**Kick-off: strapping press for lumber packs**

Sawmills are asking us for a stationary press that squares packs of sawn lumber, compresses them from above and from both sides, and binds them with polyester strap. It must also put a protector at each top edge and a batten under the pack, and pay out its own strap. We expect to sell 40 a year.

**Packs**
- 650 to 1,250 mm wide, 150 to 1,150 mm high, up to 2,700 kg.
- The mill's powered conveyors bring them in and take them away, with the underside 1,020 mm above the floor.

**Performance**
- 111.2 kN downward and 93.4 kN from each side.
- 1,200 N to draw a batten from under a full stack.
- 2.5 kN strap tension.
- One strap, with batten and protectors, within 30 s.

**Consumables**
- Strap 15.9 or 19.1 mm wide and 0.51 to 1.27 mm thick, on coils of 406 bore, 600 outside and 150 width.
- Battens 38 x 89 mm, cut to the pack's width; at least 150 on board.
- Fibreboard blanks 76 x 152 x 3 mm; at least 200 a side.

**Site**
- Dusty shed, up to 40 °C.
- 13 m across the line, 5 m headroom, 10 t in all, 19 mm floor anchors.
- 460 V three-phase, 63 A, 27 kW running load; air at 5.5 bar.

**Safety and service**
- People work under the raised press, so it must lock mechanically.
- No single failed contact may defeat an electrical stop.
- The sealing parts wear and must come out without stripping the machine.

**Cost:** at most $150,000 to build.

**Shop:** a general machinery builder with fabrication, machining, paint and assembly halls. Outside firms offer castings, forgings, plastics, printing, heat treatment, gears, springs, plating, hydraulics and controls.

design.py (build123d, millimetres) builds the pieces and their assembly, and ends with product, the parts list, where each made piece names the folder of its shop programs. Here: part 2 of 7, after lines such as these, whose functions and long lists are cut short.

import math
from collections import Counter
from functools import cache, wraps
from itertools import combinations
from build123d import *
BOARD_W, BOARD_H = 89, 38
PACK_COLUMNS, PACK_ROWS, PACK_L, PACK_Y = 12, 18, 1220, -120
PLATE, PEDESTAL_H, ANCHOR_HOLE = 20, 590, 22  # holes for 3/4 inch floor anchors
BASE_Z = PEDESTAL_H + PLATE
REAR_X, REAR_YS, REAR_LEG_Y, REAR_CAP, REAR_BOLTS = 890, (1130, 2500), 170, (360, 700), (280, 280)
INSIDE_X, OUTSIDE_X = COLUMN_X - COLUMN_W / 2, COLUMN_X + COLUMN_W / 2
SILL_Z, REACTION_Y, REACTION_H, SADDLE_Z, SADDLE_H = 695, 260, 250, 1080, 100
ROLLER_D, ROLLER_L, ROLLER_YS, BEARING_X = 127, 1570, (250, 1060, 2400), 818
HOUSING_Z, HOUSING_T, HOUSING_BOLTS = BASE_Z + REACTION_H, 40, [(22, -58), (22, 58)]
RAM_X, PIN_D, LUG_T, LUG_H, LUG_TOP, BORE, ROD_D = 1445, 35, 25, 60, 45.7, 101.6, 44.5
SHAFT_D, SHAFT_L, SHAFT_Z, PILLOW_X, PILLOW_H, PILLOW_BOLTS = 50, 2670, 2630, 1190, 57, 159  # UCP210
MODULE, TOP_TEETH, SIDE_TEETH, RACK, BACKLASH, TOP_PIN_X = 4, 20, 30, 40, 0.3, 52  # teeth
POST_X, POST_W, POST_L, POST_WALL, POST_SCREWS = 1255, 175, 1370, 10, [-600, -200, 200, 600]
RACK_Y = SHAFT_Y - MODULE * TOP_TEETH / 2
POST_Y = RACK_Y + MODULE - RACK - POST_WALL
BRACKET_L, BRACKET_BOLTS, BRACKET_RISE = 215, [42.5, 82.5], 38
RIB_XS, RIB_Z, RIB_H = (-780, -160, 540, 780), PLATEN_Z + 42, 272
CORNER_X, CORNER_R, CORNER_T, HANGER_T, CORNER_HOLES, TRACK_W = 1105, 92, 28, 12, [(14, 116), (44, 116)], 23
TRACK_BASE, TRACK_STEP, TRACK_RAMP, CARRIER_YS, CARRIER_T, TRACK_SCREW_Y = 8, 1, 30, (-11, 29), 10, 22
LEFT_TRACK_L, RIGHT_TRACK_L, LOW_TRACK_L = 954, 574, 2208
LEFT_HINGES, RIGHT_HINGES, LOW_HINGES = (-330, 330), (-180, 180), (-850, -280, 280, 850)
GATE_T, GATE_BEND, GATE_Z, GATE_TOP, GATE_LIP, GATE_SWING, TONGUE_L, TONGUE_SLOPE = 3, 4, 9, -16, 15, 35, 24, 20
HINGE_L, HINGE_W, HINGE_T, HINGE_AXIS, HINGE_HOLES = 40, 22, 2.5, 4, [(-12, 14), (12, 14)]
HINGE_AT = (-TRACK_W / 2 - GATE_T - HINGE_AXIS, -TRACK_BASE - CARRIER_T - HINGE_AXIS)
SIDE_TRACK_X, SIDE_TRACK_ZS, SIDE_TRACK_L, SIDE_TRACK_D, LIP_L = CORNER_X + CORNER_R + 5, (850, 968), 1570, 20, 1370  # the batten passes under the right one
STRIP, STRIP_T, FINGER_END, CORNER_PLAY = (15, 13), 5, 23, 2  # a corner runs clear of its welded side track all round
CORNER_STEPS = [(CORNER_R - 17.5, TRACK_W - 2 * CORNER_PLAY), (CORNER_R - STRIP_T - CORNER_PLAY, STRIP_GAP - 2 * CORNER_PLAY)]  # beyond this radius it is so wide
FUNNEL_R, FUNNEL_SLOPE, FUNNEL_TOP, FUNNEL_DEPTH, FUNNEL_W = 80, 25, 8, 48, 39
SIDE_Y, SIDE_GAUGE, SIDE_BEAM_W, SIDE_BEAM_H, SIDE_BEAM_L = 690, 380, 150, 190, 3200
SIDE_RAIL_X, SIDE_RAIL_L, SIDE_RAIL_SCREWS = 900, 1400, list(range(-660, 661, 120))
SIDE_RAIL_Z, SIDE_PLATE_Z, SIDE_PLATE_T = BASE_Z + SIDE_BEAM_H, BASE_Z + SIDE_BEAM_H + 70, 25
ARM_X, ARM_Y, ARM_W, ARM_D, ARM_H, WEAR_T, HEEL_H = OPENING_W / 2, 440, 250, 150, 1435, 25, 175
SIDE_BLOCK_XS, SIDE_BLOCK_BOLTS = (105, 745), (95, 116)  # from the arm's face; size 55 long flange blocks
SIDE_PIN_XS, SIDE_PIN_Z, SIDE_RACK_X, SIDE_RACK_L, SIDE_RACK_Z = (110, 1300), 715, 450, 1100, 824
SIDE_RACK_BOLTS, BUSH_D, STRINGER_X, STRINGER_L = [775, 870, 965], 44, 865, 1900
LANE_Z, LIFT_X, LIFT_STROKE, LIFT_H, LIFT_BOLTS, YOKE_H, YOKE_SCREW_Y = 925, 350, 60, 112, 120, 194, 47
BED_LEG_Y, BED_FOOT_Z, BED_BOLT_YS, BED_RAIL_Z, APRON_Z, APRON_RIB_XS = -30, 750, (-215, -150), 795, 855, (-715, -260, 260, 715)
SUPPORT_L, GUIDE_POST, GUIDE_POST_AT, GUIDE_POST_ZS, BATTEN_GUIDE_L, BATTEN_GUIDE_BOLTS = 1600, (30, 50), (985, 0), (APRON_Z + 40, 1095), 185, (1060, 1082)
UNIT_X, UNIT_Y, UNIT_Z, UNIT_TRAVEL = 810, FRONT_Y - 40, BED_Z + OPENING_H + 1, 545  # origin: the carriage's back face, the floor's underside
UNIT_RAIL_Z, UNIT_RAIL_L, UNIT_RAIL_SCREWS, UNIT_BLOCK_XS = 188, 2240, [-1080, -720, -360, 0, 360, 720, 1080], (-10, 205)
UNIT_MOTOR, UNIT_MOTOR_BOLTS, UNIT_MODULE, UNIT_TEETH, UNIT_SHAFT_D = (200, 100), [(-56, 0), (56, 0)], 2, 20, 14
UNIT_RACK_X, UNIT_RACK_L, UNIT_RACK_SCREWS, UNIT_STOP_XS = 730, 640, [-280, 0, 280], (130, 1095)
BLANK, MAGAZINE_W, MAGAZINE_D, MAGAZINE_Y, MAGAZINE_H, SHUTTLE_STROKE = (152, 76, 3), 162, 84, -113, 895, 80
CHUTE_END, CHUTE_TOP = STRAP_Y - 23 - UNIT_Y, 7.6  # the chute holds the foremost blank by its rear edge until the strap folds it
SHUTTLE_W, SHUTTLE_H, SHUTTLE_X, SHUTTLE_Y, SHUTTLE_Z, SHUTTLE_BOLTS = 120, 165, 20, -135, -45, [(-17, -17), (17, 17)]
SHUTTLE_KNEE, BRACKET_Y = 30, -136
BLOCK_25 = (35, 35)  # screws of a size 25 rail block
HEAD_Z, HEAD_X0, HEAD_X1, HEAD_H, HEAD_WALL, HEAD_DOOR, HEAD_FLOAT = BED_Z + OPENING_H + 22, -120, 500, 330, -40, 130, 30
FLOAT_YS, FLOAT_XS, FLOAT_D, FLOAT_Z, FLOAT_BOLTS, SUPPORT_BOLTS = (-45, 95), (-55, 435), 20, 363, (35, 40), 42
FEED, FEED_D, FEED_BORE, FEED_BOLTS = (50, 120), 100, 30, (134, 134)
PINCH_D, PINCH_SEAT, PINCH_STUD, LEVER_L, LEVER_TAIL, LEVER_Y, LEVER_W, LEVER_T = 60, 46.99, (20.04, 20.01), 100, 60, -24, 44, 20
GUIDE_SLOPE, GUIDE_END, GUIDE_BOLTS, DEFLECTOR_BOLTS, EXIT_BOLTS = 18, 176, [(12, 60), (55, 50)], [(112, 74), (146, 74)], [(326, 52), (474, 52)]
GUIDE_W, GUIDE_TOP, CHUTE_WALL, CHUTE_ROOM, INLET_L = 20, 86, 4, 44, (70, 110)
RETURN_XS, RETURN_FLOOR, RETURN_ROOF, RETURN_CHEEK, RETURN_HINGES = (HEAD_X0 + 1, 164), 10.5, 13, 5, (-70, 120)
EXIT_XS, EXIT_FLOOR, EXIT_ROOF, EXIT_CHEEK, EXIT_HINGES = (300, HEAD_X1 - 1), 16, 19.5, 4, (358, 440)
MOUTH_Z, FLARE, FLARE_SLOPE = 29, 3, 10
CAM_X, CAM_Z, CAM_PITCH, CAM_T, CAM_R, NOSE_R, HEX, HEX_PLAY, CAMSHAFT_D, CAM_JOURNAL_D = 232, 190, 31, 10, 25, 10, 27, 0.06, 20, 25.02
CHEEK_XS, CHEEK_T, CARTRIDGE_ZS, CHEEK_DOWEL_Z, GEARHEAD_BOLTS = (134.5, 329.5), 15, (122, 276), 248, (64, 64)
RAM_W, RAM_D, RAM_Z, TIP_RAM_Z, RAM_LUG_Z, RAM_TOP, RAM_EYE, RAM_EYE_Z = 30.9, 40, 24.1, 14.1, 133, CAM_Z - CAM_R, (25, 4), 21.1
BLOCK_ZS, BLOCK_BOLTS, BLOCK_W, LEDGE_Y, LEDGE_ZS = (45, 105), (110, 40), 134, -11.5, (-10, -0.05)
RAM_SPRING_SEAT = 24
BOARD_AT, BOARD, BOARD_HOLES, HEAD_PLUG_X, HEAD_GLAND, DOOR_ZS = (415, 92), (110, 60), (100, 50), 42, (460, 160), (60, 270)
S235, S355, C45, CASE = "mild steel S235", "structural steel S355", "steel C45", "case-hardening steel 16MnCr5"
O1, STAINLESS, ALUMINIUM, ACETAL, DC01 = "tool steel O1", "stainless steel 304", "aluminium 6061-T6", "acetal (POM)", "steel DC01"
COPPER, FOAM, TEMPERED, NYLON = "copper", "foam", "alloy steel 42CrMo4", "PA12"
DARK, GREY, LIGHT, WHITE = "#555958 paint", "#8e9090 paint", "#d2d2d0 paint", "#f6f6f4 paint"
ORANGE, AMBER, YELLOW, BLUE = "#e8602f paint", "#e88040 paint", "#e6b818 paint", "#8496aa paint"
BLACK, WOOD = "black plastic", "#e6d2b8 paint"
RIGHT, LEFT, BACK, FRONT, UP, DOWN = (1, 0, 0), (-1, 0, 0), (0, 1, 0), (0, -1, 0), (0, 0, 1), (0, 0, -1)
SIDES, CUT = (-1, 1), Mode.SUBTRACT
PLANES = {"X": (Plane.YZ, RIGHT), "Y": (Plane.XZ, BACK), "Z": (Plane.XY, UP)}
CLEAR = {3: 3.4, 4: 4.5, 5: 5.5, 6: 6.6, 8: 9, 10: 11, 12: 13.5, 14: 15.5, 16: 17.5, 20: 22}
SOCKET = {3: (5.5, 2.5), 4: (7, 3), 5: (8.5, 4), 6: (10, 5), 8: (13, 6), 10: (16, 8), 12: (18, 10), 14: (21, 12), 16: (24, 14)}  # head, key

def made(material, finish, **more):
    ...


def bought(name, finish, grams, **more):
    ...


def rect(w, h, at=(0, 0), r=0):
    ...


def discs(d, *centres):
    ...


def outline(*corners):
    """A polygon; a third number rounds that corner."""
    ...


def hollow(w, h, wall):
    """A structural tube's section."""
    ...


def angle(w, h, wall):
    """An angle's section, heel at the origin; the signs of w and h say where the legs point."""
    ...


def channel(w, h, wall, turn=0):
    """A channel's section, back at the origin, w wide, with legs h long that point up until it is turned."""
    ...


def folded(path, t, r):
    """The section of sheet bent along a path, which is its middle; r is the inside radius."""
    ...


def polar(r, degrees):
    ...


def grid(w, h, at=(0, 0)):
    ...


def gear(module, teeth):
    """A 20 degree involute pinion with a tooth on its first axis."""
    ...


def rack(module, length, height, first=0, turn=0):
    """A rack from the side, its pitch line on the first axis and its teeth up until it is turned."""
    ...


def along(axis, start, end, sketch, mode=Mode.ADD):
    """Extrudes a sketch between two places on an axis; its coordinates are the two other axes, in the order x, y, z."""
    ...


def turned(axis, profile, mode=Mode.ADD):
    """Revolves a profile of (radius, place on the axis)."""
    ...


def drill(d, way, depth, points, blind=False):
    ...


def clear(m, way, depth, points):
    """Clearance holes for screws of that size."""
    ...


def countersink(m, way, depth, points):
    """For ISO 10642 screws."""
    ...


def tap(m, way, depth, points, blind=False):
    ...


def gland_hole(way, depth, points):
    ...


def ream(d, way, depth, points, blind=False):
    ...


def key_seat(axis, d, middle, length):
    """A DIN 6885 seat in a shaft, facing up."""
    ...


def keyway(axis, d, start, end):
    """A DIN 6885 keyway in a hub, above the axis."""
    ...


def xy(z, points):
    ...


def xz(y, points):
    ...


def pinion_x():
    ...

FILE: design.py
@made(C45, ORANGE)
def make_cross_shaft():
    with BuildPart() as part:
        along("X", -SHAFT_L / 2, SHAFT_L / 2, discs(SHAFT_D))
        ream(12, DOWN, SHAFT_D, [(s * (pinion_x() + TOP_PIN_X), 0, SHAFT_D / 2) for s in SIDES])
    return part.part


def pinion(axis, module, teeth, width, bore, hub, length, set_screw):
    """With a hub, a keyway on top and a set screw opposite."""
    way = Vector(PLANES[axis][1])
    with BuildPart() as part:
        along(axis, 0, width, gear(module, teeth))
        along(axis, width, length, discs(hub))
        along(axis, 0, length, discs(bore + 0.04), CUT)
        keyway(axis, bore, 0, length)
        tap(set_screw, UP, (hub - bore) / 2 + 1, [tuple(way * (width + length) / 2 + Vector(0, 0, -hub / 2))])
    return part.part


@made(C45, "steel")
def make_top_pinion():
    """Pinned, since the shaft is longer than the mill that would cut key seats"""
    hub = 68
    with BuildPart() as part:
        along("X", 0, 38, gear(MODULE, TOP_TEETH))
        along("X", 38, SHAFT_L / 2 - pinion_x(), discs(hub))
        along("X", 0, SHAFT_L / 2 - pinion_x(), discs(SHAFT_D + 0.04), CUT)
        ream(12, DOWN, hub, [(TOP_PIN_X, 0, hub / 2)])
    return part.part


@made(C45, "steel")
def make_top_rack():
    with BuildPart() as part:
        along("X", 0, RACK, rack(MODULE, POST_L, RACK, turn=-90))
        tap(12, RIGHT, RACK, [(0, -22, z) for z in POST_SCREWS])
    return part.part


@made(S355, ORANGE)
def make_rack_post():
    with BuildPart() as part:
        along("Z", -POST_L / 2, POST_L / 2, channel(POST_W, 45, POST_WALL))
        clear(12, RIGHT, POST_WALL, [(-POST_W / 2, RACK_Y - 22 - POST_Y, z) for z in POST_SCREWS])
    return part.part


@made(S355, DARK)
def make_post_bracket():
    with BuildPart() as part:
        along("X", -BRACKET_L / 2, BRACKET_L / 2, angle(-90, 60, 10))
        clear(8, BACK, 10, [(s * u, -10, BRACKET_RISE) for u in BRACKET_BOLTS for s in SIDES])
    return part.part


@bought("pillow block UCP210", ORANGE, 2000)
def make_pillow_block():
    with BuildPart() as part:
        along("Y", PILLOW_H - 21, PILLOW_H, rect(60, 206, r=12))
        along("X", -19, 19, outline((PILLOW_H - 21, -56), (PILLOW_H - 21, 56), (-56, 56, 55), (-56, -56, 55)))
        along("X", -19, 19, discs(64.1), CUT)
        clear(16, BACK, 21, [(0, PILLOW_H - 21, s * PILLOW_BOLTS / 2) for s in SIDES])
    return part.part


@bought("pillow block UCP210", "steel", 800)
def make_pillow_insert():
    with BuildPart() as part:
        turned("X", [(25, -22), (36, -22), (36, -19.05), (32, -19.05), (32, 19.05), (36, 19.05), (36, 32), (25, 32)])
        tap(8, DOWN, 12, [(25.5, 0, 36)])
    return part.part


# ---------------------------------------------------------------- strap track
def track_screws(length):
    count = round(length / 400) + 1
    return [((length - 120) * (k / (count - 1) - 0.5), TRACK_SCREW_Y) for k in range(count)]


def track(length):
    """Floor and rear wall of the strap's channel; the gate is its front wall and lid. The strap comes in at +x, up a ramp, and steps down into the next corner."""
    front, back = CARRIER_YS
    end, run = length / 2, (TRACK_BASE + GATE_Z) / math.tan(math.radians(TRACK_RAMP))
    with BuildPart() as part:
        along("X", -end, end, outline((front, -TRACK_BASE), (back, -TRACK_BASE), (back, TRACK_STEP), (GATE_LIP, TRACK_STEP), (GATE_LIP, GATE_Z), (TRACK_W / 2, GATE_Z), (TRACK_W / 2, TRACK_STEP), (front, TRACK_STEP)))
        along("Y", front, back, outline((end, -TRACK_BASE), (end, GATE_Z), (end - run, GATE_Z)), CUT)
        clear(6, DOWN, TRACK_BASE + TRACK_STEP, xy(TRACK_STEP, track_screws(length)))
    return part.part


def carrier(length, hinges):
    (front, back), low = CARRIER_YS, -TRACK_BASE - CARRIER_T
    with BuildPart() as part:
        along("X", -length / 2, length / 2, rect(back - front, CARRIER_T, ((front + back) / 2, low + CARRIER_T / 2)))
        tap(6, DOWN, CARRIER_T, xy(-TRACK_BASE, track_screws(length)))
        tap(5, UP, CARRIER_T, [(x + u, HINGE_AT[0] + v, low) for x in hinges for u, v in HINGE_HOLES])
    return part.part


def gate(length, entry):
    """Shuts a channel while the strap is fed; the strap, pulled tight, swings it aside. A tongue at the entry end (+1 or -1 on x) leads the tip in."""
    web, lid, end = -(TRACK_W + GATE_T) / 2, GATE_Z + GATE_T / 2, entry * length / 2
    root, drop = end - entry * TONGUE_L, TONGUE_L * math.tan(math.radians(TONGUE_SLOPE))
    body_end = root - entry * 2 * GATE_T
    with BuildPart() as part:
        along("X", *sorted((-end, body_end)), folded([(web, GATE_TOP), (web, lid), (GATE_LIP, lid)], GATE_T, GATE_BEND))
        along("Y", GATE_BEND + GATE_T / 2 - TRACK_W / 2, GATE_LIP, folded([(body_end, lid), (root, lid), (end - entry, lid + drop)], GATE_T, GATE_BEND))
    return part.part


SPRING_HINGE = "stainless spring hinge 40 x 44, self-closing, 0.25 N m preload, 0.4 N m fully open"


def hinge_half(*knuckles):
    """About the pin; the leaf points along y, and is fixed by its underside."""
    along("Z", -HINGE_AXIS, HINGE_T - HINGE_AXIS, rect(HINGE_L, HINGE_W - 7, (0, (HINGE_W + 7) / 2)))
    for start, end in knuckles:
        along("X", start, end, discs(2 * HINGE_AXIS - 0.6))
        along("X", start, end, rect(6, HINGE_T, (4, HINGE_T / 2 - HINGE_AXIS)))


@bought(SPRING_HINGE, "stainless steel", 22, material=STAINLESS)
def make_hinge_leaf():
    with BuildPart() as part:
        hinge_half((-HINGE_L / 2, -10.1), (10.1, HINGE_L / 2))
        along("X", -10.1, 10.1, discs(3))
        clear(5, DOWN, HINGE_T, xy(HINGE_T - HINGE_AXIS, HINGE_HOLES))
    return part.part


@bought(SPRING_HINGE, "stainless steel", 18, material=STAINLESS)
def make_hinge_wing():
    """Welded to its gate; the torsion spring lies inside its knuckle."""
    with BuildPart() as part:
        hinge_half((-10, 10))
        along("X", -10, 10, discs(3.1), CUT)
    return part.part


@made("HDPE", BLACK)
def make_left_track():
    return track(LEFT_TRACK_L)


@made("HDPE", BLACK)
def make_right_track():
    return track(RIGHT_TRACK_L)


@made("HDPE", BLACK)
def make_bottom_track():
    return track(LOW_TRACK_L)


@made(S235, ORANGE)
def make_left_carrier():
    return carrier(LEFT_TRACK_L, LEFT_HINGES)


@made(S235, ORANGE)
def make_right_carrier():
    return carrier(RIGHT_TRACK_L, RIGHT_HINGES)


@made(S235, ORANGE)
def make_bottom_carrier():
    return carrier(LOW_TRACK_L, LOW_HINGES)


@made(STAINLESS, "stainless steel")
def make_left_gate():
    return gate(LEFT_TRACK_L, 1)


@made(STAINLESS, "stainless steel")
def make_right_gate():
    return gate(RIGHT_TRACK_L, 1)


@made(STAINLESS, "stainless steel")
def make_bottom_gate():
    return gate(LOW_TRACK_L, 1)


def corner_outline():
    return outline((0, FINGER_END), (CORNER_R - CORNER_PLAY, FINGER_END), (CORNER_R - CORNER_PLAY, 130, 30), (0, 130)) - discs(2 * CORNER_R - 24)


@made(ALUMINIUM, DARK)
def make_track_corner():
    """About the middle of its bend; it is stepped to slide in a side track, and its finger dips between the running strips, so that the strap's tip meets no edge."""
    with BuildPart() as part:
        along("Y", -CORNER_T / 2, CORNER_T / 2, corner_outline())
        along("Y", -TRACK_W / 2, TRACK_W / 2, discs(2 * CORNER_R), CUT)
        for x, w in CORNER_STEPS:
            for s in SIDES:
                along("X", x, CORNER_R, rect(CORNER_T, 300, (s * (w + CORNER_T) / 2, 0)), CUT)
        clear(8, BACK, CORNER_T, xz(-CORNER_T / 2, CORNER_HOLES))
    return part.part


@made(NYLON, "#555958 plastic")
def make_funnel_corner():
    """The lower right corner; its mouth catches the strap's tip below the gap through which the batten is pushed."""
    centre, throat, wall = Vector(0, FUNNEL_R - CORNER_R), FUNNEL_TOP - FUNNEL_DEPTH, (CORNER_T - TRACK_W) / 2
    lands = centre + Vector(polar(FUNNEL_R, -FUNNEL_SLOPE))
    rim = (lands.X + (FUNNEL_TOP - lands.Y) * math.tan(math.radians(FUNNEL_SLOPE)), FUNNEL_TOP)
    flared = lambda more: outline(*[(s * (w / 2 + more), z) for s in SIDES for w, z in ((TRACK_W, -130), (TRACK_W, throat), (FUNNEL_W, FUNNEL_TOP))[::s]])
    with BuildSketch() as floor:
        with BuildLine():
            Polyline((0, -CORNER_R), (0, FUNNEL_TOP), rim, lands)
            RadiusArc(lands, (0, -CORNER_R), FUNNEL_R)
        make_face()
    with BuildPart() as groove:
        along("X", 0, 120, flared(0))
        along("Y", -FUNNEL_W, FUNNEL_W, floor.sketch, Mode.INTERSECT)
    with BuildPart() as part:
        along("X", 0, 120, flared(wall))
        along("Y", -FUNNEL_W, FUNNEL_W, outline((0, -130), (60, -130, 10), (rim[0] + 6, -20, 20), (rim[0] + 6, FUNNEL_TOP), (58, FUNNEL_TOP), (58, 14 - CORNER_R, 50), (0, 14 - CORNER_R)), Mode.INTERSECT)
        add(groove.part, mode=CUT)
        clear(8, BACK, CORNER_T, [(x, -CORNER_T / 2, -z) for x, z in CORNER_HOLES])
    return part.part


@made(S235, ORANGE)
def make_corner_hanger():
    back = CORNER_R + TRACK_BASE + CARRIER_T
    with BuildPart() as part:
        along("Y", -HANGER_T / 2, HANGER_T / 2, outline((-65, back), (0, back), (0, back - 8), (54, back - 8), (54, back + 25, 6), (-65, back + 25, 6)))
        tap(8, BACK, HANGER_T, xz(-HANGER_T / 2, CORNER_HOLES))
    return part.part


@made(S235, DARK)
def make_side_track():
    with BuildPart() as part:
        along("Z", 0, SIDE_TRACK_L, channel(50, SIDE_TRACK_D, 5, 90))
    return part.part


@made(S235, DARK)
def make_running_strip():
    """Two lie in a side track, and give the strap its floor and walls."""
    with BuildPart() as part:
        along("Z", -SIDE_TRACK_L / 2, SIDE_TRACK_L / 2, Pos(-5, TRACK_W / 2 + STRIP_T) * angle(-STRIP[0], -STRIP[1], STRIP_T))
    return part.part


@bought("clip-on edge seal with a side lip of 12, for 5 mm, 1370 long", "black rubber", 110, material="rubber EPDM")
def make_track_lip():
    """Two narrow a side track's mouth to 14, and keep the strap in until it is pulled tight; the upper corner parts them as it slides."""
    with BuildPart() as part:
        along("Z", -LIP_L / 2, LIP_L / 2, outline((-1.6, 7), (0, 7), (0, 18.5), (12, 18.5), (12, 20.1), (0, 20.1), (0, 24.9), (12, 24.9), (12, 26.5), (-1.6, 26.5)))
        for s in SIDES:  # cut back at the ends, to lead the corner in
            along("X", -2, 1, outline((7, s * LIP_L / 2), (18, s * LIP_L / 2), (7, s * (LIP_L / 2 - 50))), CUT)
    return part.part


@made(S235, DARK)
def make_side_track_arm():
    with BuildPart() as part:
        along("X", 0, INSIDE_X - SIDE_TRACK_X, rect(40, 25))
    return part.part


# ---------------------------------------------------------------- bed and batten lift
@made(S235, ORANGE)
def make_bed_foot():
    with BuildPart() as part:
        along("Y", -240, 20, rect(90, 10, (0, 5)))
        clear(12, DOWN, 10, [(0, y, 10) for y in BED_BOLT_YS])
    return part.part


@made(S235, ORANGE)
def make_bed_leg():
    with BuildPart() as part:
        along("Z", 0, APRON_Z - 40 - BED_FOOT_Z - 10, hollow(70, 70, 5))
    return part.part


@made(S235, ORANGE)
def make_bed_rail():
    with BuildPart() as part:
        along("X", -760, 760, hollow(50, 40, 4))
    return part.part


@made(S235, ORANGE)
def make_apron():
    with BuildPart() as part:
        along("X", -1060, 1060, channel(80, 45, 6, 90))
    return part.part


@made(S235, ORANGE)
def make_apron_rib():
    with BuildPart() as part:
        along("X", -5, 5, rect(39, 68, (-25.5, 0)))
    return part.part


@made(S235, ORANGE)
def make_track_arm():
    with BuildPart() as part:
        along("Y", 0, 110, rect(50, 12, (0, -6)))
    return part.part


@made(S235, ORANGE)
def make_guide_post():
    with BuildPart() as part:
        along("Z", *GUIDE_POST_ZS, rect(*GUIDE_POST))
        clear(8, BACK, GUIDE_POST[1], [(0, -GUIDE_POST[1] / 2, z) for z in BATTEN_GUIDE_BOLTS])
    return part.part


@made(S235, DARK)
def make_batten_guide():
    """From its post; it slopes down over the batten's front edge, and keeps a bowed one from running into the pack's side."""
    half, low, top = GUIDE_POST[0] / 2, LANE_Z + BOARD_H + 4, GUIDE_POST_ZS[1]
    toe = half - BATTEN_GUIDE_L
    with BuildPart() as part:
        along("Y", 0, PLATE, outline((toe, low, 6), (toe + 35, low, 30), (half, top - 50, 10), (half, top, 6), (-half, top, 20), (toe, low + 20, 10)))
        tap(8, BACK, PLATE, [(0, 0, z) for z in BATTEN_GUIDE_BOLTS])
    return part.part


LIFTER = "guided air cylinder 63 x 60, 1.7 kN at 5.5 bar, with two reed switches"


@bought(LIFTER, "aluminium", 2600)
def make_lifter_body():
    with BuildPart() as part:
        along("Z", 0, LIFT_H - 18, rect(78, 150, r=5))
        along("Z", 8, 8 + 14 + LIFT_STROKE, discs(63), CUT)
        along("Z", 8, LIFT_H, discs(20.1, (0, 0), (-22, -50), (22, 50)), CUT)
        tap(8, UP, 23, [(0, s * LIFT_BOLTS / 2, 0) for s in SIDES], blind=True)
    return part.part


@bought(LIFTER, "steel", 1300)
def make_lifter_plate():
    with BuildPart() as part:
        along("Z", LIFT_H - 12, LIFT_H, rect(70, 146, r=5))
        along("Z", 10, LIFT_H - 12, discs(20, (0, 0), (-22, -50), (22, 50)))
        along("Z", 8, 8 + 14, discs(62.9))
        tap(8, DOWN, 12, [(0, s * 20, LIFT_H) for s in SIDES])
    return part.part


@made(S235, ORANGE)
def make_lift_yoke():
    """Reaches round the bottom track"""
    with BuildPart() as part:
        along("X", -PLATE / 2, PLATE / 2, outline((-65, 0), (65, 0), (65, YOKE_H), (35, YOKE_H), (35, 12, 6), (-35, 12, 6), (-35, YOKE_H), (-65, YOKE_H)))
        clear(8, UP, 12, [(0, s * 20, 0) for s in SIDES])
        tap(6, DOWN, 16, [(0, s * YOKE_SCREW_Y, YOKE_H) for s in SIDES], blind=True)
    return part.part


@made(S235, ORANGE)
def make_batten_support():
    """From the strap plane; the strap comes up between the two."""
    with BuildPart() as part:
        along("X", -SUPPORT_L / 2, SUPPORT_L / 2, Pos(65, 0) * angle(-50, 40, 6))
        countersink(6, DOWN, 6, [(s * LIFT_X, YOKE_SCREW_Y, 6) for s in SIDES])
    return part.part


# ---------------------------------------------------------------- side compression
@made(S355, DARK)
def make_side_foot():
    front = SIDE_Y - SIDE_GAUGE / 2 - SIDE_BEAM_W / 2 - REAR_YS[0]
    with BuildPart() as part:
        along("Z", 0, PLATE, rect(REAR_CAP[0], REAR_CAP[1] / 2 - front, (0, (REAR_CAP[1] / 2 + front) / 2), 10))
        clear(20, DOWN, PLATE, xy(PLATE, grid(*REAR_BOLTS)))
    return part.part


@made(S355, DARK)
def make_rear_foot():
    with BuildPart() as part:
        along("Z", 0, PLATE, rect(*REAR_CAP, r=10))
        clear(20, DOWN, PLATE, xy(PLATE, grid(*REAR_BOLTS)))
    return part.part


@made(S355, DARK)
def make_side_beam():
    with BuildPart() as part:
        along("X", -SIDE_BEAM_L / 2, SIDE_BEAM_L / 2, hollow(SIDE_BEAM_W, SIDE_BEAM_H, 16))
        tap(14, DOWN, 16, [(s * SIDE_RAIL_X + x, 0, SIDE_BEAM_H / 2) for s in SIDES for x in SIDE_RAIL_SCREWS])
        drill(48, BACK, SIDE_BEAM_W, [(s * x, -SIDE_BEAM_W / 2, SIDE_PIN_Z - BASE_Z - SIDE_BEAM_H / 2) for s in SIDES for x in SIDE_PIN_XS])  # for the pins
    return part.part


@made(S355, DARK)
def make_anchor_beam():
    with BuildPart() as part:
        along("Y", -(half := (SIDE_GAUGE - SIDE_BEAM_W) / 2), half, hollow(2 * (SIDE_PIN_XS[0] - LUG_H), SIDE_BEAM_H, 12))
        drill(25, DOWN, 12, [(0, 0, SIDE_BEAM_H / 2)])
    return part.part


@made(S355, DARK)
def make_stringer():
    start = SIDE_Y + SIDE_GAUGE / 2 + SIDE_BEAM_W / 2
    with BuildPart() as part:
        along("Y", 0, STRINGER_L, hollow(150, REACTION_H, 12))
        tap(12, DOWN, 12, [(s * (STRINGER_X - BEARING_X - u), y + v - start, REACTION_H / 2) for y in ROLLER_YS[1:] for u, v in HOUSING_BOLTS for s in SIDES])
    return part.part


@made(S355, DARK)
def make_rear_tie():
    with BuildPart() as part:
        along("X", 75 - STRINGER_X, STRINGER_X - 75, hollow(100, 100, 6))
        drill(8, UP, 6, [(0, 0, -50)])  # vent
    return part.part


@made(S355, "steel")
def make_pinion_stub():
    rise = SIDE_RACK_Z - SIDE_RAIL_Z
    with BuildPart() as part:
        turned("Z", [(0, -12), (11.4, -12), (12.4, -11), (12.4, 0), (25, 0), (25, rise), (17.48, rise), (17.48, rise + RACK - 0.5), (16.5, rise + RACK + 0.5), (0, rise + RACK + 0.5)])
        tap(12, DOWN, 24, [(0, 0, rise + RACK + 0.5)], blind=True)
    return part.part


@made(C45, "steel")
def make_side_pinion():
    with BuildPart() as part:
        along("Z", 0, RACK, gear(MODULE, SIDE_TEETH))
        along("Z", 0, RACK, discs(BUSH_D), CUT)
    return part.part


@bought("sintered bronze bush 35 x 44 x 40", "bronze", 150, material="sintered bronze")
def make_pinion_bush():
    with BuildPart() as part:
        turned("Z", [(17.5, 0), (BUSH_D / 2 + 0.02, 0), (BUSH_D / 2 + 0.02, RACK), (17.5, RACK)])
    return part.part


@made(S235, DARK)
def make_end_washer():
    with BuildPart() as part:
        along("Z", 0, 5, discs(54))
        clear(12, DOWN, 5, [(0, 0, 5)])
    return part.part


@made(C45, "steel")
def make_side_rack():
    """The left arm's, as it lies in front of the pinion."""
    with BuildPart() as part:
        along("Z", 0, RACK, rack(MODULE, SIDE_RACK_L, RACK, SIDE_RACK_X + math.pi * MODULE / 2))
        tap(12, DOWN, RACK, [(SIDE_RACK_X - x, -21, RACK) for x in SIDE_RACK_BOLTS])
    return part.part


@made(S355, DARK)
def make_rack_guide():
    """Backs a rack up opposite the pinion."""
    with BuildPart() as part:
        along("Z", 0, SIDE_RACK_Z + RACK - SIDE_RAIL_Z, rect(50, 18, (0, MODULE * SIDE_TEETH / 2 - MODULE + RACK + 0.4 + 9)))
    return part.part


def side_rack_y():
    return MODULE * SIDE_TEETH / 2 + 21


def profile_rail(axis, w, h, length, screws, m, seat):
    """A profile rail that lies on z = 0, with waist and counterbores."""
    half = [(w / 2, 0), (w / 2, 0.35 * h), (0.38 * w, 0.48 * h), (0.38 * w, 0.62 * h), (w / 2, 0.75 * h), (w / 2, h)]
    with BuildPart() as part:
        along(axis, -length / 2, length / 2, outline(*half, *[(-u, v) for u, v in reversed(half)]))
        clear(m, DOWN, h, [(x, 0, h) for x in screws])
        drill(SOCKET[m][0] + 1.5, DOWN, h - seat, [(x, 0, h) for x in screws])
    return part.part


def rail_room(w, h):
    half = [(w / 2 + 0.05, 0), (w / 2 + 0.05, 0.35 * h), (0.38 * w + 0.05, 0.48 * h), (0.38 * w + 0.05, 0.62 * h), (w / 2 + 0.05, 0.75 * h), (w / 2 + 0.05, h + 0.05)]
    return outline(*half, *[(-u, v) for u, v in reversed(half)])


@bought("profile rail size 55, 1400 long", "steel", 21000)
def make_side_rail():
    """Its screws are class 12.9, since one can carry 89 kN when the tallest pack is squeezed."""
    return profile_rail("X", 53, 44, SIDE_RAIL_L, SIDE_RAIL_SCREWS, 14, 24)


@bought("profile rail long flange block size 55, C0 245 kN", "steel", 6800)
def make_side_block():
    """The inner front one is pulled off its rail with 150 kN when the tallest pack is squeezed."""
    with BuildPart() as part:
        along("X", -100, 100, outline((-46, 13), (46, 13), (46, 44), (70, 44), (70, 70), (-70, 70), (-70, 44), (-46, 44)))
        along("X", -100, 100, rail_room(53, 44), CUT)
        clear(12, UP, 26, xy(44, grid(*SIDE_BLOCK_BOLTS)))
    return part.part


def side_block_places():
    return [(x, s * SIDE_GAUGE / 2) for x in SIDE_BLOCK_XS for s in SIDES]


@made(S355, ORANGE)
def make_arm_plate():
    """From the arm's face and the cylinder's axis; it is turned over for the other side."""
    front, back = ARM_Y - ARM_D / 2 - SIDE_Y, SIDE_GAUGE / 2 + 70
    with BuildPart() as part:
        along("Z", -SIDE_PLATE_T / 2, SIDE_PLATE_T / 2, rect(840, back - front, (425, (back + front) / 2), 10))
        tap(12, DOWN, SIDE_PLATE_T, xy(SIDE_PLATE_T / 2, [p for at in side_block_places() for p in grid(*SIDE_BLOCK_BOLTS, at)]))
        clear(12, DOWN, SIDE_PLATE_T, [(x - ARM_X, s * side_rack_y(), SIDE_PLATE_T / 2) for x in SIDE_RACK_BOLTS for s in SIDES])
    return part.part


@made(S235, ORANGE)
def make_rack_pad():
    with BuildPart() as part:
        along("Z", 0, SIDE_PLATE_Z - SIDE_RACK_Z - RACK, rect(240, 36, r=4))
        clear(12, UP, SIDE_PLATE_Z - SIDE_RACK_Z - RACK, [(x - SIDE_RACK_BOLTS[1], 0, 0) for x in SIDE_RACK_BOLTS])
    return part.part


@made(S355, ORANGE)
def make_arm_lug():
    top = SIDE_PLATE_Z - SIDE_PIN_Z
    with BuildPart() as part:
        along("Y", -LUG_T / 2, LUG_T / 2, outline((-170, top), (-170, top - 20), (-LUG_TOP, 70), (-LUG_TOP, -42, 6), (40, -42, 36), (100, top - 20), (100, top)))
        ream(PIN_D, BACK, LUG_T, [(0, -LUG_T / 2, 0)])
    return part.part


@made(S355, ORANGE)
def make_side_arm():
    with BuildPart() as part:
        along("Z", 0, ARM_H, hollow(ARM_W, ARM_D, 12))
    return part.part


@made(S235, ORANGE)
def make_arm_cap():
    with BuildPart() as part:
        along("Z", 0, 6, rect(ARM_W - 10, ARM_D - 10, r=19))
        along("Z", 0, 6, discs(10), CUT)  # vent
    return part.part


@made(S355, ORANGE)
def make_wear_plate():
    with BuildPart() as part:
        along("Z", 0, 1290, rect(WEAR_T, ARM_D, (WEAR_T / 2, 0)))
    return part.part


@made(S355, ORANGE)
def make_arm_heel():
    with BuildPart() as part:
        along("X", 0, 560, hollow(ARM_D, HEEL_H, 12))
        tap(8, DOWN, 12, [(x, 0, HEEL_H / 2) for x in (40, 220)])
    return part.part


@made(S235, YELLOW)
def make_heel_guard():
    half = ARM_D / 2 + 2
    with BuildPart() as part:
        along("X", 10, 250, folded([(-half, -25), (-half, 1.5), (half, 1.5), (half, -25)], 3, 3))
        clear(8, DOWN, 3, [(x, 0, 3) for x in (40, 220)])
    return part.part


@bought("pack of 216 boards 38 x 89, 1220 long", WOOD, 410000, material="spruce", prop=True)
def make_pack():
    w, h, edge = PACK_COLUMNS * BOARD_W, PACK_ROWS * BOARD_H, 3
    seams = lambda count, size: [k * size for k in range(1, count)]
    nick = lambda u, v, du, dv: [(u - du * edge, v - dv * edge), (u - dv * edge, v + du * edge), (u + du * edge, v + dv * edge)]
    rim = [(0, 0), (w, 0)] + [p for z in seams(PACK_ROWS, BOARD_H) for p in nick(w, z, 0, 1)] + [(w, h)]
    rim += [p for x in reversed(seams(PACK_COLUMNS, BOARD_W)) for p in nick(x, h, -1, 0)] + [(0, h)] + [p for z in reversed(seams(PACK_ROWS, BOARD_H)) for p in nick(0, z, 0, -1)]
    with BuildPart() as part:
        along("Y", 0, PACK_L, outline(*[(x - w / 2, z) for x, z in rim]))
        with Locations(*[(x - w / 2, 0, h / 2) for x in seams(PACK_COLUMNS, BOARD_W)]):
            Box(edge, 2 * edge, h, mode=CUT)
        with Locations(*[(0, 0, z) for z in seams(PACK_ROWS, BOARD_H)]):
            Box(w, 2 * edge, edge, mode=CUT)
    return part.part


# ---------------------------------------------------------------- edge protector units
@bought("profile rail size 25, 2240 long", ORANGE, 7200)
def make_unit_rail():
    return profile_rail("X", 23, 22, UNIT_RAIL_L, UNIT_RAIL_SCREWS, 6, 13)


def small_block():
    with BuildPart() as part:
        along("X", -42, 42, rect(48, 34.5, (0, 22.75)))
        along("X", -42, 42, rail_room(23, 22), CUT)
        tap(6, DOWN, 9, xy(40, grid(*BLOCK_25)), blind=True)
    return part.part


@bought("profile rail block size 25", "steel", 510)
def make_unit_block():
    return small_block()


@made(C45, ORANGE)
def make_unit_rack():
    with BuildPart() as part:
        along("Y", -10, 10, rack(UNIT_MODULE, UNIT_RACK_L, 25, UNIT_X + UNIT_MOTOR[0] - UNIT_RACK_X))
        clear(6, BACK, 20, [(x, -10, -13) for x in UNIT_RACK_SCREWS])
    return part.part


@made(C45, "steel")
def make_unit_pinion():
    return pinion("Y", UNIT_MODULE, UNIT_TEETH, 18, UNIT_SHAFT_D, 28, 34, 6)


def unit_block_screws():
    return [p for x in UNIT_BLOCK_XS for p in grid(*BLOCK_25, (x, UNIT_RAIL_Z))]


@made(S235, ORANGE)
def make_unit_carriage():
    with BuildPart() as part:
        along("Y", -6, 6, rect(390, 210, (75, 115), 12))
        along("Y", -6, 6, discs(50, UNIT_MOTOR), CUT)
        clear(6, BACK, 12, xz(-6, unit_block_screws()))
        tap(8, BACK, 12, [(UNIT_MOTOR[0] + u, -6, UNIT_MOTOR[1] + v) for u, v in UNIT_MOTOR_BOLTS])
    return part.part


@made(S235, ORANGE)
def make_magazine_cheek():
    """Its tail is the fence along which the blanks are pushed."""
    front = MAGAZINE_Y - MAGAZINE_D / 2
    with BuildPart() as part:
        along("X", -4, 4, outline((front, 4), (360, 4), (360, 16), (2, 16), (2, 10), (-12, 10), (-12, 215), (front + 45, 215), (front, 170)))
        along("X", -4, 4, rect(24, 56, (-42, 100), 11), CUT)
    return part.part


@made(S235, ORANGE)
def make_magazine_bracket():
    """From the cheek's outer face; the unit is lifted by its slot."""
    with BuildPart() as part:
        along("Y", -4, 4, outline((0, 4), (0, 165), (-40, 165, 10), (-66, 90, 20), (-66, 4, 8)))
        along("Y", -4, 4, rect(22, 60, (-24, 100), 10), CUT)
    return part.part


@made(S235, ORANGE)
def make_magazine_channel():
    with BuildPart() as part:
        along("Z", 0, MAGAZINE_H, channel(MAGAZINE_D, 28, 3, 90))
    return part.part


@made(S235, ORANGE)
def make_magazine_band():
    with BuildPart() as part:
        along("X", -MAGAZINE_W / 2, MAGAZINE_W / 2, rect(3, 20))
    return part.part


@made(S235, ORANGE)
def make_magazine_back():
    with BuildPart() as part:
        along("Y", 0, 3, rect(MAGAZINE_W - 12, MAGAZINE_H - 222, (0, (MAGAZINE_H - 222) / 2)))
    return part.part


@made(S235, ORANGE)
def make_blank_floor():
    with BuildPart() as part:
        along("Y", MAGAZINE_Y - MAGAZINE_D / 2, CHUTE_END, rect(MAGAZINE_W + 16, 4, (0, 2)))
    return part.part


@made(S235, ORANGE)
def make_blank_cover():
    """Keeps the blanks from riding over each other"""
    with BuildPart() as part:
        along("Y", MAGAZINE_Y + MAGAZINE_D / 2 + 1, CHUTE_END, rect(MAGAZINE_W, 2, (0, CHUTE_TOP + 1)))
    return part.part

@made(S235, ORANGE)
def make_shuttle_side():
    """The outer one; the air hose comes in through its notch."""
    with BuildPart() as part:
        along("X", -1.5, 1.5, outline((SHUTTLE_Y, 0), (SHUTTLE_Y, -SHUTTLE_H, 4), (185, -SHUTTLE_H, 6), (148, -100, 8), (185, -100, 8), (220, -125, 15), (315, -112, 20), (352, -45, 20), (352, 0)))
    return part.part


@made(S235, ORANGE)
def make_shuttle_cheek():
    """The inner one, which comes up to the pack."""
    with BuildPart() as part:
        along("X", -1.5, 1.5, outline((SHUTTLE_Y, 0), (SHUTTLE_Y, -SHUTTLE_H, 4), (SHUTTLE_KNEE, -SHUTTLE_H), (185, -138, 30), (262, -92, 8), (222, -45, 10), (240, 0)))
    return part.part


@made(S235, ORANGE)
def make_shuttle_front():
    """About the cylinder's axis; it is turned over for the other side."""
    with BuildPart() as part:
        along("Y", -3, 3, rect(SHUTTLE_W - 6, SHUTTLE_H, (SHUTTLE_X, -SHUTTLE_H / 2 - SHUTTLE_Z)))
        along("Y", -3, 3, discs(18), CUT)
        clear(5, BACK, 6, xz(-3, grid(34, 34)))
    return part.part


@made(S235, ORANGE)
def make_shuttle_bottom():
    with BuildPart() as part:
        along("X", 3 - SHUTTLE_W / 2, SHUTTLE_W / 2 - 3, folded([(SHUTTLE_Y + 6, 1.5), (SHUTTLE_KNEE, 1.5), (145, 24)], 3, 3))
    return part.part


SHUTTLE = "compact air cylinder 32 x 80, non-rotating, 440 N at 5.5 bar, with two reed switches"


@bought(SHUTTLE, "aluminium", 480)
def make_shuttle_cylinder():
    with BuildPart() as part:
        along("Y", 0, 115, rect(46, 46, r=4))
        along("Y", 15, 15 + 12 + SHUTTLE_STROKE, discs(32), CUT)
        along("Y", 0, 15, rect(12.1, 12.1, r=3), CUT)
        tap(5, BACK, 10, xz(0, SHUTTLE_BOLTS), blind=True)
    return part.part


@bought(SHUTTLE, "chrome", 160)
def make_shuttle_rod():
    with BuildPart() as part:
        along("Y", -109, 15, rect(12, 12, r=3))
        along("Y", 15, 27, discs(31.9))
        tap(6, BACK, 12, [(0, -109, 0)], blind=True)
    return part.part


@made(STAINLESS, ORANGE)
def make_blank_pusher():
    """From the rod's end; the blade strips the lowest blank off the stack."""
    top = 5.45 - SHUTTLE_Z
    with BuildPart() as part:
        along("X", -60, 60, folded([(-1.25, -25), (-1.25, top), (83, top)], 2.5, 2.5))
        clear(6, BACK, 2.5, [(0, -2.5, 0)])
    return part.part


@bought("stack of fibreboard edge protectors 76 x 152", "#ece6dc paint", 2400, material="MDF", prop=True)
def make_protector_stack():
    with BuildPart() as part:
        along("Z", 0, 117 * BLANK[2], rect(*BLANK[:2], r=4))
    return part.part


@bought("row of seven fibreboard edge protectors 76 x 152", "#ece6dc paint", 140, material="MDF", prop=True)
def make_protector_row():
    """From the one under the stack; each stroke brings the foremost into the strap plane."""
    with BuildPart() as part:
        for k in range(7):
            along("Z", 0, BLANK[2], rect(*BLANK[:2], (0, k * BLANK[1]), 4))
    return part.part


UNIT_DRIVE = "worm gear motor 0.18 kW 460 V, 20:1, 12 N m, with brake and encoder"


@bought(UNIT_DRIVE, GREY, 5200)
def make_unit_motor():
    with BuildPart() as part:
        along("Y", -8, 0, rect(132, 70, r=20))
        along("Y", -110, -8, rect(84, 90, r=14))
        along("Z", 45, 70, discs(56, (0, -83)))
        along("Z", 70, 225, discs(92, (0, -83)))
        fillet(part.edges().sort_by(Axis.Z)[-1], 10)
        along("Y", -40, 0, discs(20.1), CUT)
        clear(8, BACK, 8, xz(-8, UNIT_MOTOR_BOLTS))
    return part.part


@bought(UNIT_DRIVE, "steel", 170)
def make_unit_motor_shaft():
    with BuildPart() as part:
        turned("Y", [(0, -40), (10, -40), (10, 16), (7, 16), (7, 50), (0, 50)])
        key_seat("Y", UNIT_SHAFT_D, 33, 25)
    return part.part


# ---------------------------------------------------------------- strapping head
def pinch_x():
    return FEED[0] - (FEED_D + PINCH_D) / 2


def block_bolts():
    return grid(*BLOCK_BOLTS, (CAM_X, sum(BLOCK_ZS) / 2))


def guide_bolts():
    return GUIDE_BOLTS + DEFLECTOR_BOLTS + EXIT_BOLTS


def head_dowels():
    return [(x, CHEEK_DOWEL_Z) for x in CHEEK_XS] + [(CAM_X + s * BLOCK_BOLTS[0] / 2, sum(BLOCK_ZS) / 2) for s in SIDES]


def bushing_screws():
    return [(x + s * FLOAT_BOLTS[0] / 2, y + s * FLOAT_BOLTS[1] / 2) for x in FLOAT_XS for y in FLOAT_YS for s in SIDES]


@made(ALUMINIUM, "aluminium")
def make_head_plate():
    window = CHEEK_XS[1] + CHEEK_T / 2 + 46
    with BuildPart() as part:
        along("Y", -15, 0, rect(HEAD_X1 - HEAD_X0, HEAD_H, ((HEAD_X0 + HEAD_X1) / 2, HEAD_H / 2)))
        along("Y", -15, 0, discs(60, FEED), CUT)
        along("Y", -15, 0, rect(94, 94, (window, CAM_Z), 4), CUT)
        gland_hole(FRONT, 15, xz(0, [HEAD_GLAND]))
        ream(8, FRONT, 15, xz(0, head_dowels()))
        tap(8, FRONT, 15, xz(0, grid(*FEED_BOLTS, FEED) + block_bolts() + guide_bolts()))
        tap(12, FRONT, 15, [(pinch_x(), 0, FEED[1] + LEVER_L)])
        tap(3, FRONT, 15, xz(0, grid(*BOARD_HOLES, BOARD_AT)))
        clear(8, FRONT, 15, [(x, 0, z) for x in CHEEK_XS for z in CARTRIDGE_ZS])
    return part.part


@made(ALUMINIUM, "aluminium")
def make_head_end():
    with BuildPart() as part:
        along("X", -6, 6, outline((HEAD_WALL, 0), (-16, 0), (-16, CHUTE_ROOM, 6), (HEAD_DOOR, CHUTE_ROOM), (HEAD_DOOR, HEAD_H), (HEAD_WALL, HEAD_H)))
        tap(5, FRONT, 12, [(0, HEAD_DOOR, z) for z in DOOR_ZS], blind=True)
        tap(10, LEFT, 12, [(6, LEVER_Y, FEED[1] - LEVER_TAIL)])  # its screw's head centres the pinch spring
    return part.part


@made(ALUMINIUM, "aluminium")
def make_head_top():
    with BuildPart() as part:
        along("Z", 0, 12, rect(HEAD_X1 - HEAD_X0, HEAD_DOOR + 75, ((HEAD_X0 + HEAD_X1) / 2, (HEAD_DOOR - 75) / 2)))
        ream(25, DOWN, 12, [(0, 0, 12)])
        tap(5, DOWN, 12, xy(12, bushing_screws()))
        tap(10, DOWN, 12, [(x, 0, 12) for x in (60, 340)])  # for lifting eyes: the head is changed as a unit
    return part.part


@made(STAINLESS, "stainless steel")
def make_head_door():
    with BuildPart() as part:
        along("Y", 0, 2, rect(HEAD_X1 - HEAD_X0 - 2, HEAD_H, ((HEAD_X0 + HEAD_X1) / 2, HEAD_H / 2), 3))
        along("Y", 0, 2, discs(10, *[(CAM_X + 20 * k, z) for k in range(-4, 5) for z in (60, 80)]), CUT)  # vents over the heater
        clear(5, BACK, 2, [(x, 0, z) for x in (HEAD_X0 + 6, HEAD_X1 - 6) for z in DOOR_ZS])
    return part.part


@made(STAINLESS, "stainless steel")
def make_strap_inlet():
    with BuildPart() as part:
        turned("Z", [(10.5, -INLET_L[0]), (12, -INLET_L[0]), (12, -12), (12.53, -11), (12.53, 0), (20, 0), (20, 39), (19, 40), (11.5, 40), (10.5, 37)])
    return part.part


@made(STAINLESS, "stainless steel")
def make_inlet_tube():
    """Carries the inlet on down to the wheels, so that the strap can't buckle when it is taken back."""
    with BuildPart() as part:
        turned("Z", [(10.5, -INLET_L[1]), (12, -INLET_L[1]), (12, 0), (10.5, 0)])
    return part.part


@bought("linear ball bushing unit SC20UU", "aluminium", 260)
def make_float_bushing():
    with BuildPart() as part:
        along("X", -25, 25, rect(54, 41, (0, -0.5), 3))
        drill(FLOAT_D + 0.04, RIGHT, 50, [(-25, 0, 0)])
        clear(5, DOWN, 41, xy(20, grid(*FLOAT_BOLTS)))
    return part.part


@bought("shaft support SK20 with clamp screw", "aluminium", 100)
def make_rod_support():
    with BuildPart() as part:
        along("X", -10, 10, outline((-30, -51), (30, -51), (30, -41), (15, -41), (15, 19), (-15, 19), (-15, -41), (-30, -41)))
        drill(FLOAT_D, RIGHT, 20, [(-10, 0, 0)])
        along("X", -10, 10, rect(1.5, 20, (0, 10)), CUT)
        clear(6, DOWN, 10, [(0, s * SUPPORT_BOLTS / 2, -41) for s in SIDES])
    return part.part


@made("hardened shaft steel", "chrome")
def make_float_rod():
    with BuildPart() as part:
        along("X", RIB_XS[1] - 10, RIB_XS[2] + 10, discs(FLOAT_D))
    return part.part


SPRINGS = {  # wire, outside, fitted, free, coils
    "float": (2.2, 28, 70, 112, 11),
    "pinch": (6, 30, 56, 64, 4),  # 1.9 kN, which is 3 kN on the strap
    "ram": (1.4, 12, RAM_LUG_Z - BLOCK_ZS[1] + RAM_SPRING_SEAT, 68, 18),
    "swing": (1.6, 14, 56, 68, 12),
    "heater": (1.6, 14, 41.1, 68, 12),
}


def spring(kind):
    wire, outside, fitted, _, _ = SPRINGS[kind]
    with BuildPart() as part:
        along("Z", 0, fitted, discs(outside))
        along("Z", 0, fitted, discs(outside - 2 * wire), CUT)
    return part.part


@made("spring steel", "blackened steel")
def make_float_spring():
    return spring("float")


@made("spring steel", "blackened steel")
def make_pinch_spring():
    return spring("pinch")


@made("spring steel", "blackened steel")
def make_ram_spring():
    return spring("ram")


@made("spring steel", "blackened steel")
def make_anvil_spring():
    return spring("swing")


@made("spring steel", "blackened steel")
def make_heater_spring():
    return spring("heater")


FEED_DRIVE = "servo gear motor 4.5 kW at 6000 rpm, stall 16 N m, bevel planetary reducer 6:1, 43 N m, peak 240, brake, absolute encoder"
CAM_BEARING = "cylindrical roller bearing NUP205, 25 x 52 x 15, C0 27 kN"
SEALER_DRIVE = "servo gear motor 0.75 kW, bevel planetary reducer 30:1, hollow shaft, 60 N m, peak 150, absolute encoder"


@bought(FEED_DRIVE, BLACK, 24000)
def make_feed_servo():
    with BuildPart() as part:
        along("Y", -12, 0, rect(152, 152, r=10))
        along("Y", -25, -12, discs(100))
        along("Y", -145, -25, rect(112, 120, r=10))
        along("Z", 60, 80, discs(100, (0, -85)))
        along("Z", 80, 295, rect(120, 120, (0, -85), 16))
        along("X", 60, 90, discs(28, (-105, 260), (-65, 260)))  # power and encoder plugs
        along("Y", -60, 0, discs(45.1), CUT)
        clear(8, BACK, 12, xz(-12, grid(*FEED_BOLTS)))
        drill(15, BACK, 5, xz(-12, grid(*FEED_BOLTS)))
    return part.part


@bought(FEED_DRIVE, "steel", 1500)
def make_feed_shaft():
    with BuildPart() as part:
        turned("Y", [(0, -60), (22.5, -60), (22.5, 19), (15, 19), (15, 65), (14, 66), (0, 66)])
        key_seat("Y", FEED_BORE, 43, 40)
    return part.part


@made(CASE, "steel")
def make_feed_wheel():
    """Its rim is knurled."""
    with BuildPart() as part:
        turned("Y", [(15.02, -36), (27, -36), (28, -35), (28, -12), (FEED_D / 2 - 1, -12), (FEED_D / 2, -11), (FEED_D / 2, 11), (FEED_D / 2 - 1, 12), (15.02, 12)])
        keyway("Y", FEED_BORE, -36, 12)
        drill(12, FRONT, 24, xz(12, [polar(37, 22.5 + 45 * k) for k in range(8)]))
        tap(8, UP, 14, [(0, -24, -28)])
    return part.part


@made(S355, "blackened steel")
def make_pinch_lever():
    """From the pinch wheel's axis."""
    half = LEVER_W / 2
    with BuildPart() as part:
        along("Y", -LEVER_T / 2, LEVER_T / 2, outline((-half, -LEVER_TAIL - 15, 6), (half, -LEVER_TAIL - 15, 6), (half, LEVER_L + half, 20), (-half, LEVER_L + half, 20)))
        ream(20, BACK, LEVER_T, [(0, -LEVER_T / 2, 0)])
        ream(25, BACK, LEVER_T, [(0, -LEVER_T / 2, LEVER_L)])
        tap(10, RIGHT, 14, [(-half, 0, -LEVER_TAIL)], blind=True)  # its screw's head centres the spring
    return part.part


LEVER_WASHER_T, LEVER_PIVOT_L = LEVER_Y - LEVER_T / 2 - HEAD_WALL - 0.2, 35


@made(C45, "steel")
def make_lever_pivot():
    neck = LEVER_WASHER_T + LEVER_T + 0.4
    with BuildPart() as part:
        turned("Z", [(0, 0), (12, 0), (12.47, 0.5), (12.47, neck), (16, neck), (16, LEVER_PIVOT_L), (0, LEVER_PIVOT_L)])
        turned("Z", [(0, 0), (CLEAR[12] / 2, 0), (CLEAR[12] / 2, LEVER_PIVOT_L), (0, LEVER_PIVOT_L)], CUT)
    return part.part


@made(S235, "zinc steel")
def make_lever_washer():
    with BuildPart() as part:
        turned("Z", [(12.6, 0), (20, 0), (20, LEVER_WASHER_T), (12.6, LEVER_WASHER_T)])
    return part.part


@made(C45, "steel")
def make_pinch_stud():
    (root, seat), face = (d / 2 for d in PINCH_STUD), LEVER_Y + LEVER_T / 2
    with BuildPart() as part:
        turned("Y", [(0, face - LEVER_T + 1), (9, face - LEVER_T + 1), (root, face - LEVER_T + 2), (root, face), (13, face), (13, -7), (seat, -7), (seat, 7), (9, 8), (0, 8)])
    return part.part


@made(CASE, "steel")
def make_pinch_wheel():
    """For a 6204 bearing."""
    r = PINCH_D / 2
    with BuildPart() as part:
        turned("Y", [(21, -12), (r - 1, -12), (r, -11), (r, 11), (r - 1, 12), (24, 12), (PINCH_SEAT / 2, 11.5), (PINCH_SEAT / 2, -7), (21, -7)])
    return part.part


def on_chute(x, gap=0):
    """On the slope that leaves the feed wheel for the tip gripper's eye, or that far above it."""
    u, v = FEED[0], FEED[1] - (FEED_D / 2 + 2 - gap) / math.cos(math.radians(GUIDE_SLOPE))
    return x, v - (x - u) * math.tan(math.radians(GUIDE_SLOPE))


@made(S355, "blackened steel")
def make_strap_guide():
    """Leads the strap round the feed wheel and down to the rams; its underside is the roof of the return chute, which narrows toward the counterplate."""
    r = FEED_D / 2 + 2
    leaves, enters = (tuple(Vector(FEED) + Vector(polar(r, a)))[:2] for a in (270 - GUIDE_SLOPE, 205))
    with BuildSketch() as shape:
        with BuildLine():
            Polyline(enters, (-5, enters[1]), (-5, 42), (RETURN_XS[0], 42), (RETURN_XS[0], MOUTH_Z), (-45, RETURN_ROOF), (GUIDE_END, RETURN_ROOF), on_chute(GUIDE_END), leaves)
            RadiusArc(leaves, enters, r)
        make_face()
        fillet(shape.vertices().sort_by_distance((-5, 42, 0))[0], 8)
    with BuildPart() as part:
        along("Y", -10, 10, shape.sketch)
        clear(8, BACK, 20, xz(-10, GUIDE_BOLTS))
    return part.part


@made(S355, "blackened steel")
def make_strap_deflector():
    """Strips the strap off the feed wheel, and roofs the slope."""
    with BuildPart() as part:
        along("Y", -10, 10, outline(on_chute(54, 3), on_chute(GUIDE_END, 2), (GUIDE_END, 42), (160, 42, 6), (160, GUIDE_TOP, 6), (54, GUIDE_TOP)))
        along("Y", -10, 10, discs(FEED_D + 2, FEED), CUT)
        clear(8, BACK, 20, xz(-10, DEFLECTOR_BOLTS))
        drill(7, BACK, 20, [(RETURN_HINGES[1] + u, -10, hinge_z(RETURN_FLOOR) + v) for u, v in HINGE_HOLES])  # for the tips of the hinge's screws
    return part.part


@made(S355, "blackened steel")
def make_exit_guide():
    """The roof of the exit chute, which narrows to aim the tip at the right track's mouth."""
    (start, end), ((first, z), (last, _)) = EXIT_XS, EXIT_BOLTS
    bosses = [(last + 12, z + 10, 6), (last - 12, z + 10, 6), (last - 12, z - 2, 5.5), (first + 12, z - 2, 5.5), (first + 12, z + 10, 6), (start, z + 10, 6)]
    with BuildPart() as part:
        along("Y", -10, 10, outline((start, MOUTH_Z), (start + 45, EXIT_ROOF), (end, EXIT_ROOF), (end, 40), (last + 12, 40, 5.5), *bosses))
        clear(8, BACK, 20, xz(-10, EXIT_BOLTS))
    return part.part


def chute_wall(corners, bolts):
    """A chute's fixed side, flared at its mouth; the flap shuts against its lower edge."""
    start, face = corners[0][0], -GUIDE_W / 2
    with BuildPart() as part:
        along("Y", face - CHUTE_WALL, face, outline(*corners))
        along("Y", face - CHUTE_WALL, face, discs(FEED_D + 2, FEED), CUT)
        along("Z", 0, GUIDE_TOP, outline((start, face), (start, face - FLARE), (start + FLARE / math.tan(math.radians(FLARE_SLOPE)), face)), CUT)
        clear(8, BACK, CHUTE_WALL, xz(face - CHUTE_WALL, bolts))
    return part.part


def hinge_z(floor):
    return floor + GATE_Z - HINGE_AT[1]


def chute_cheek(corners, t, bolts, floor, hinges):
    """Carries a flap's hinges."""
    face = GUIDE_W / 2
    with BuildPart() as part:
        along("Y", face, face + t, outline(*corners))
        along("Y", face, face + t, discs(FEED_D + 2, FEED), CUT)
        clear(8, FRONT, t, xz(face + t, bolts))
        tap(5, FRONT, t, [(x + u, face + t, hinge_z(floor) + v) for x in hinges for u, v in HINGE_HOLES])
    return part.part


@made(STAINLESS, "stainless steel")
def make_return_wall():
    start, end = RETURN_XS
    return chute_wall([(start, RETURN_FLOOR), (end, RETURN_FLOOR), (end, GUIDE_TOP, 4), (-5, GUIDE_TOP, 4), (-5, 42, 4), (start, 42)], GUIDE_BOLTS + DEFLECTOR_BOLTS)


@made(STAINLESS, "stainless steel")
def make_exit_wall():
    start, end = EXIT_XS
    return chute_wall([(start, EXIT_FLOOR), (end, EXIT_FLOOR), (end, 40), (end - 13, 40, 4), (end - 13, 64, 4), (start, 64)], EXIT_BOLTS)


@made(STAINLESS, "stainless steel")
def make_return_cheek():
    start, end, low = HEAD_X0 + 20, RETURN_XS[1], hinge_z(RETURN_FLOOR) - HINGE_AXIS
    return chute_cheek([(start, low, 4), (end, low), (end, GUIDE_TOP, 4), (-5, GUIDE_TOP, 4), (-5, 66, 4), (start, 66, 4)], RETURN_CHEEK, GUIDE_BOLTS + DEFLECTOR_BOLTS, RETURN_FLOOR, RETURN_HINGES)


@made(STAINLESS, "stainless steel")
def make_exit_cheek():
    start, end, low = EXIT_XS[0], EXIT_XS[1] - 13, hinge_z(EXIT_FLOOR) - HINGE_AXIS
    return chute_cheek([(start, low), (end, low), (end, 72, 4), (start, 72, 4)], EXIT_CHEEK, EXIT_BOLTS, EXIT_FLOOR, EXIT_HINGES)


@made(STAINLESS, "stainless steel")
def make_return_flap():
    """The return chute's floor, half a millimetre above the counterplate."""
    return gate(RETURN_XS[1] - RETURN_XS[0], -1)


@made(STAINLESS, "stainless steel")
def make_exit_flap():
    return gate(EXIT_XS[1] - EXIT_XS[0], -1)


@made(S235, "zinc steel")
def make_guide_spacer():
    wall = -GUIDE_W / 2 - CHUTE_WALL
    with BuildPart() as part:
        turned("Y", [(4.5, HEAD_WALL), (8, HEAD_WALL), (8, wall), (4.5, wall)])
    return part.part


@made(TEMPERED, "blackened steel")
def make_ram_block():
    """Guides the rams; its ledge carries the counterplate's front edge."""
    (low, high), (foot, ledge), half = BLOCK_ZS, LEDGE_ZS, RAM_D / 2
    with BuildPart() as part:
        along("X", -BLOCK_W / 2, BLOCK_W / 2, outline((HEAD_WALL, foot), (LEDGE_Y, foot), (LEDGE_Y, ledge), (-half, ledge), (-half, low), (half, low), (half, high), (HEAD_WALL, high)))
        along("Z", low, high, rect(3 * CAM_PITCH, RAM_D), CUT)
        clear(8, FRONT, half - HEAD_WALL, [(x - CAM_X, half, z) for x, z in block_bolts()])
        ream(8, BACK, 17, [(x - CAM_X, HEAD_WALL, z) for x, z in head_dowels()[2:]], blind=True)
        drill(13, DOWN, RAM_SPRING_SEAT, [(k * CAM_PITCH, -30, high) for k in (-1, 0, 1)])  # they seat and guide the springs
    return part.part


@made(C45, "blackened steel")
def make_ram_cover():
    """Counterplate and heater blade pass through its window, and the counterplate bears on the sill."""
    (foot, sill), top = LEDGE_ZS, BLOCK_ZS[1]
    with BuildPart() as part:
        along("Y", 0, 8, rect(BLOCK_W, top - foot, (0, (top + foot) / 2), 4))
        along("Y", 0, 8, rect(106, 22 - sill, (-4, (22 + sill) / 2), 2), CUT)
        clear(8, BACK, 8, [(x - CAM_X, 0, z) for x, z in block_bolts()])
    return part.part
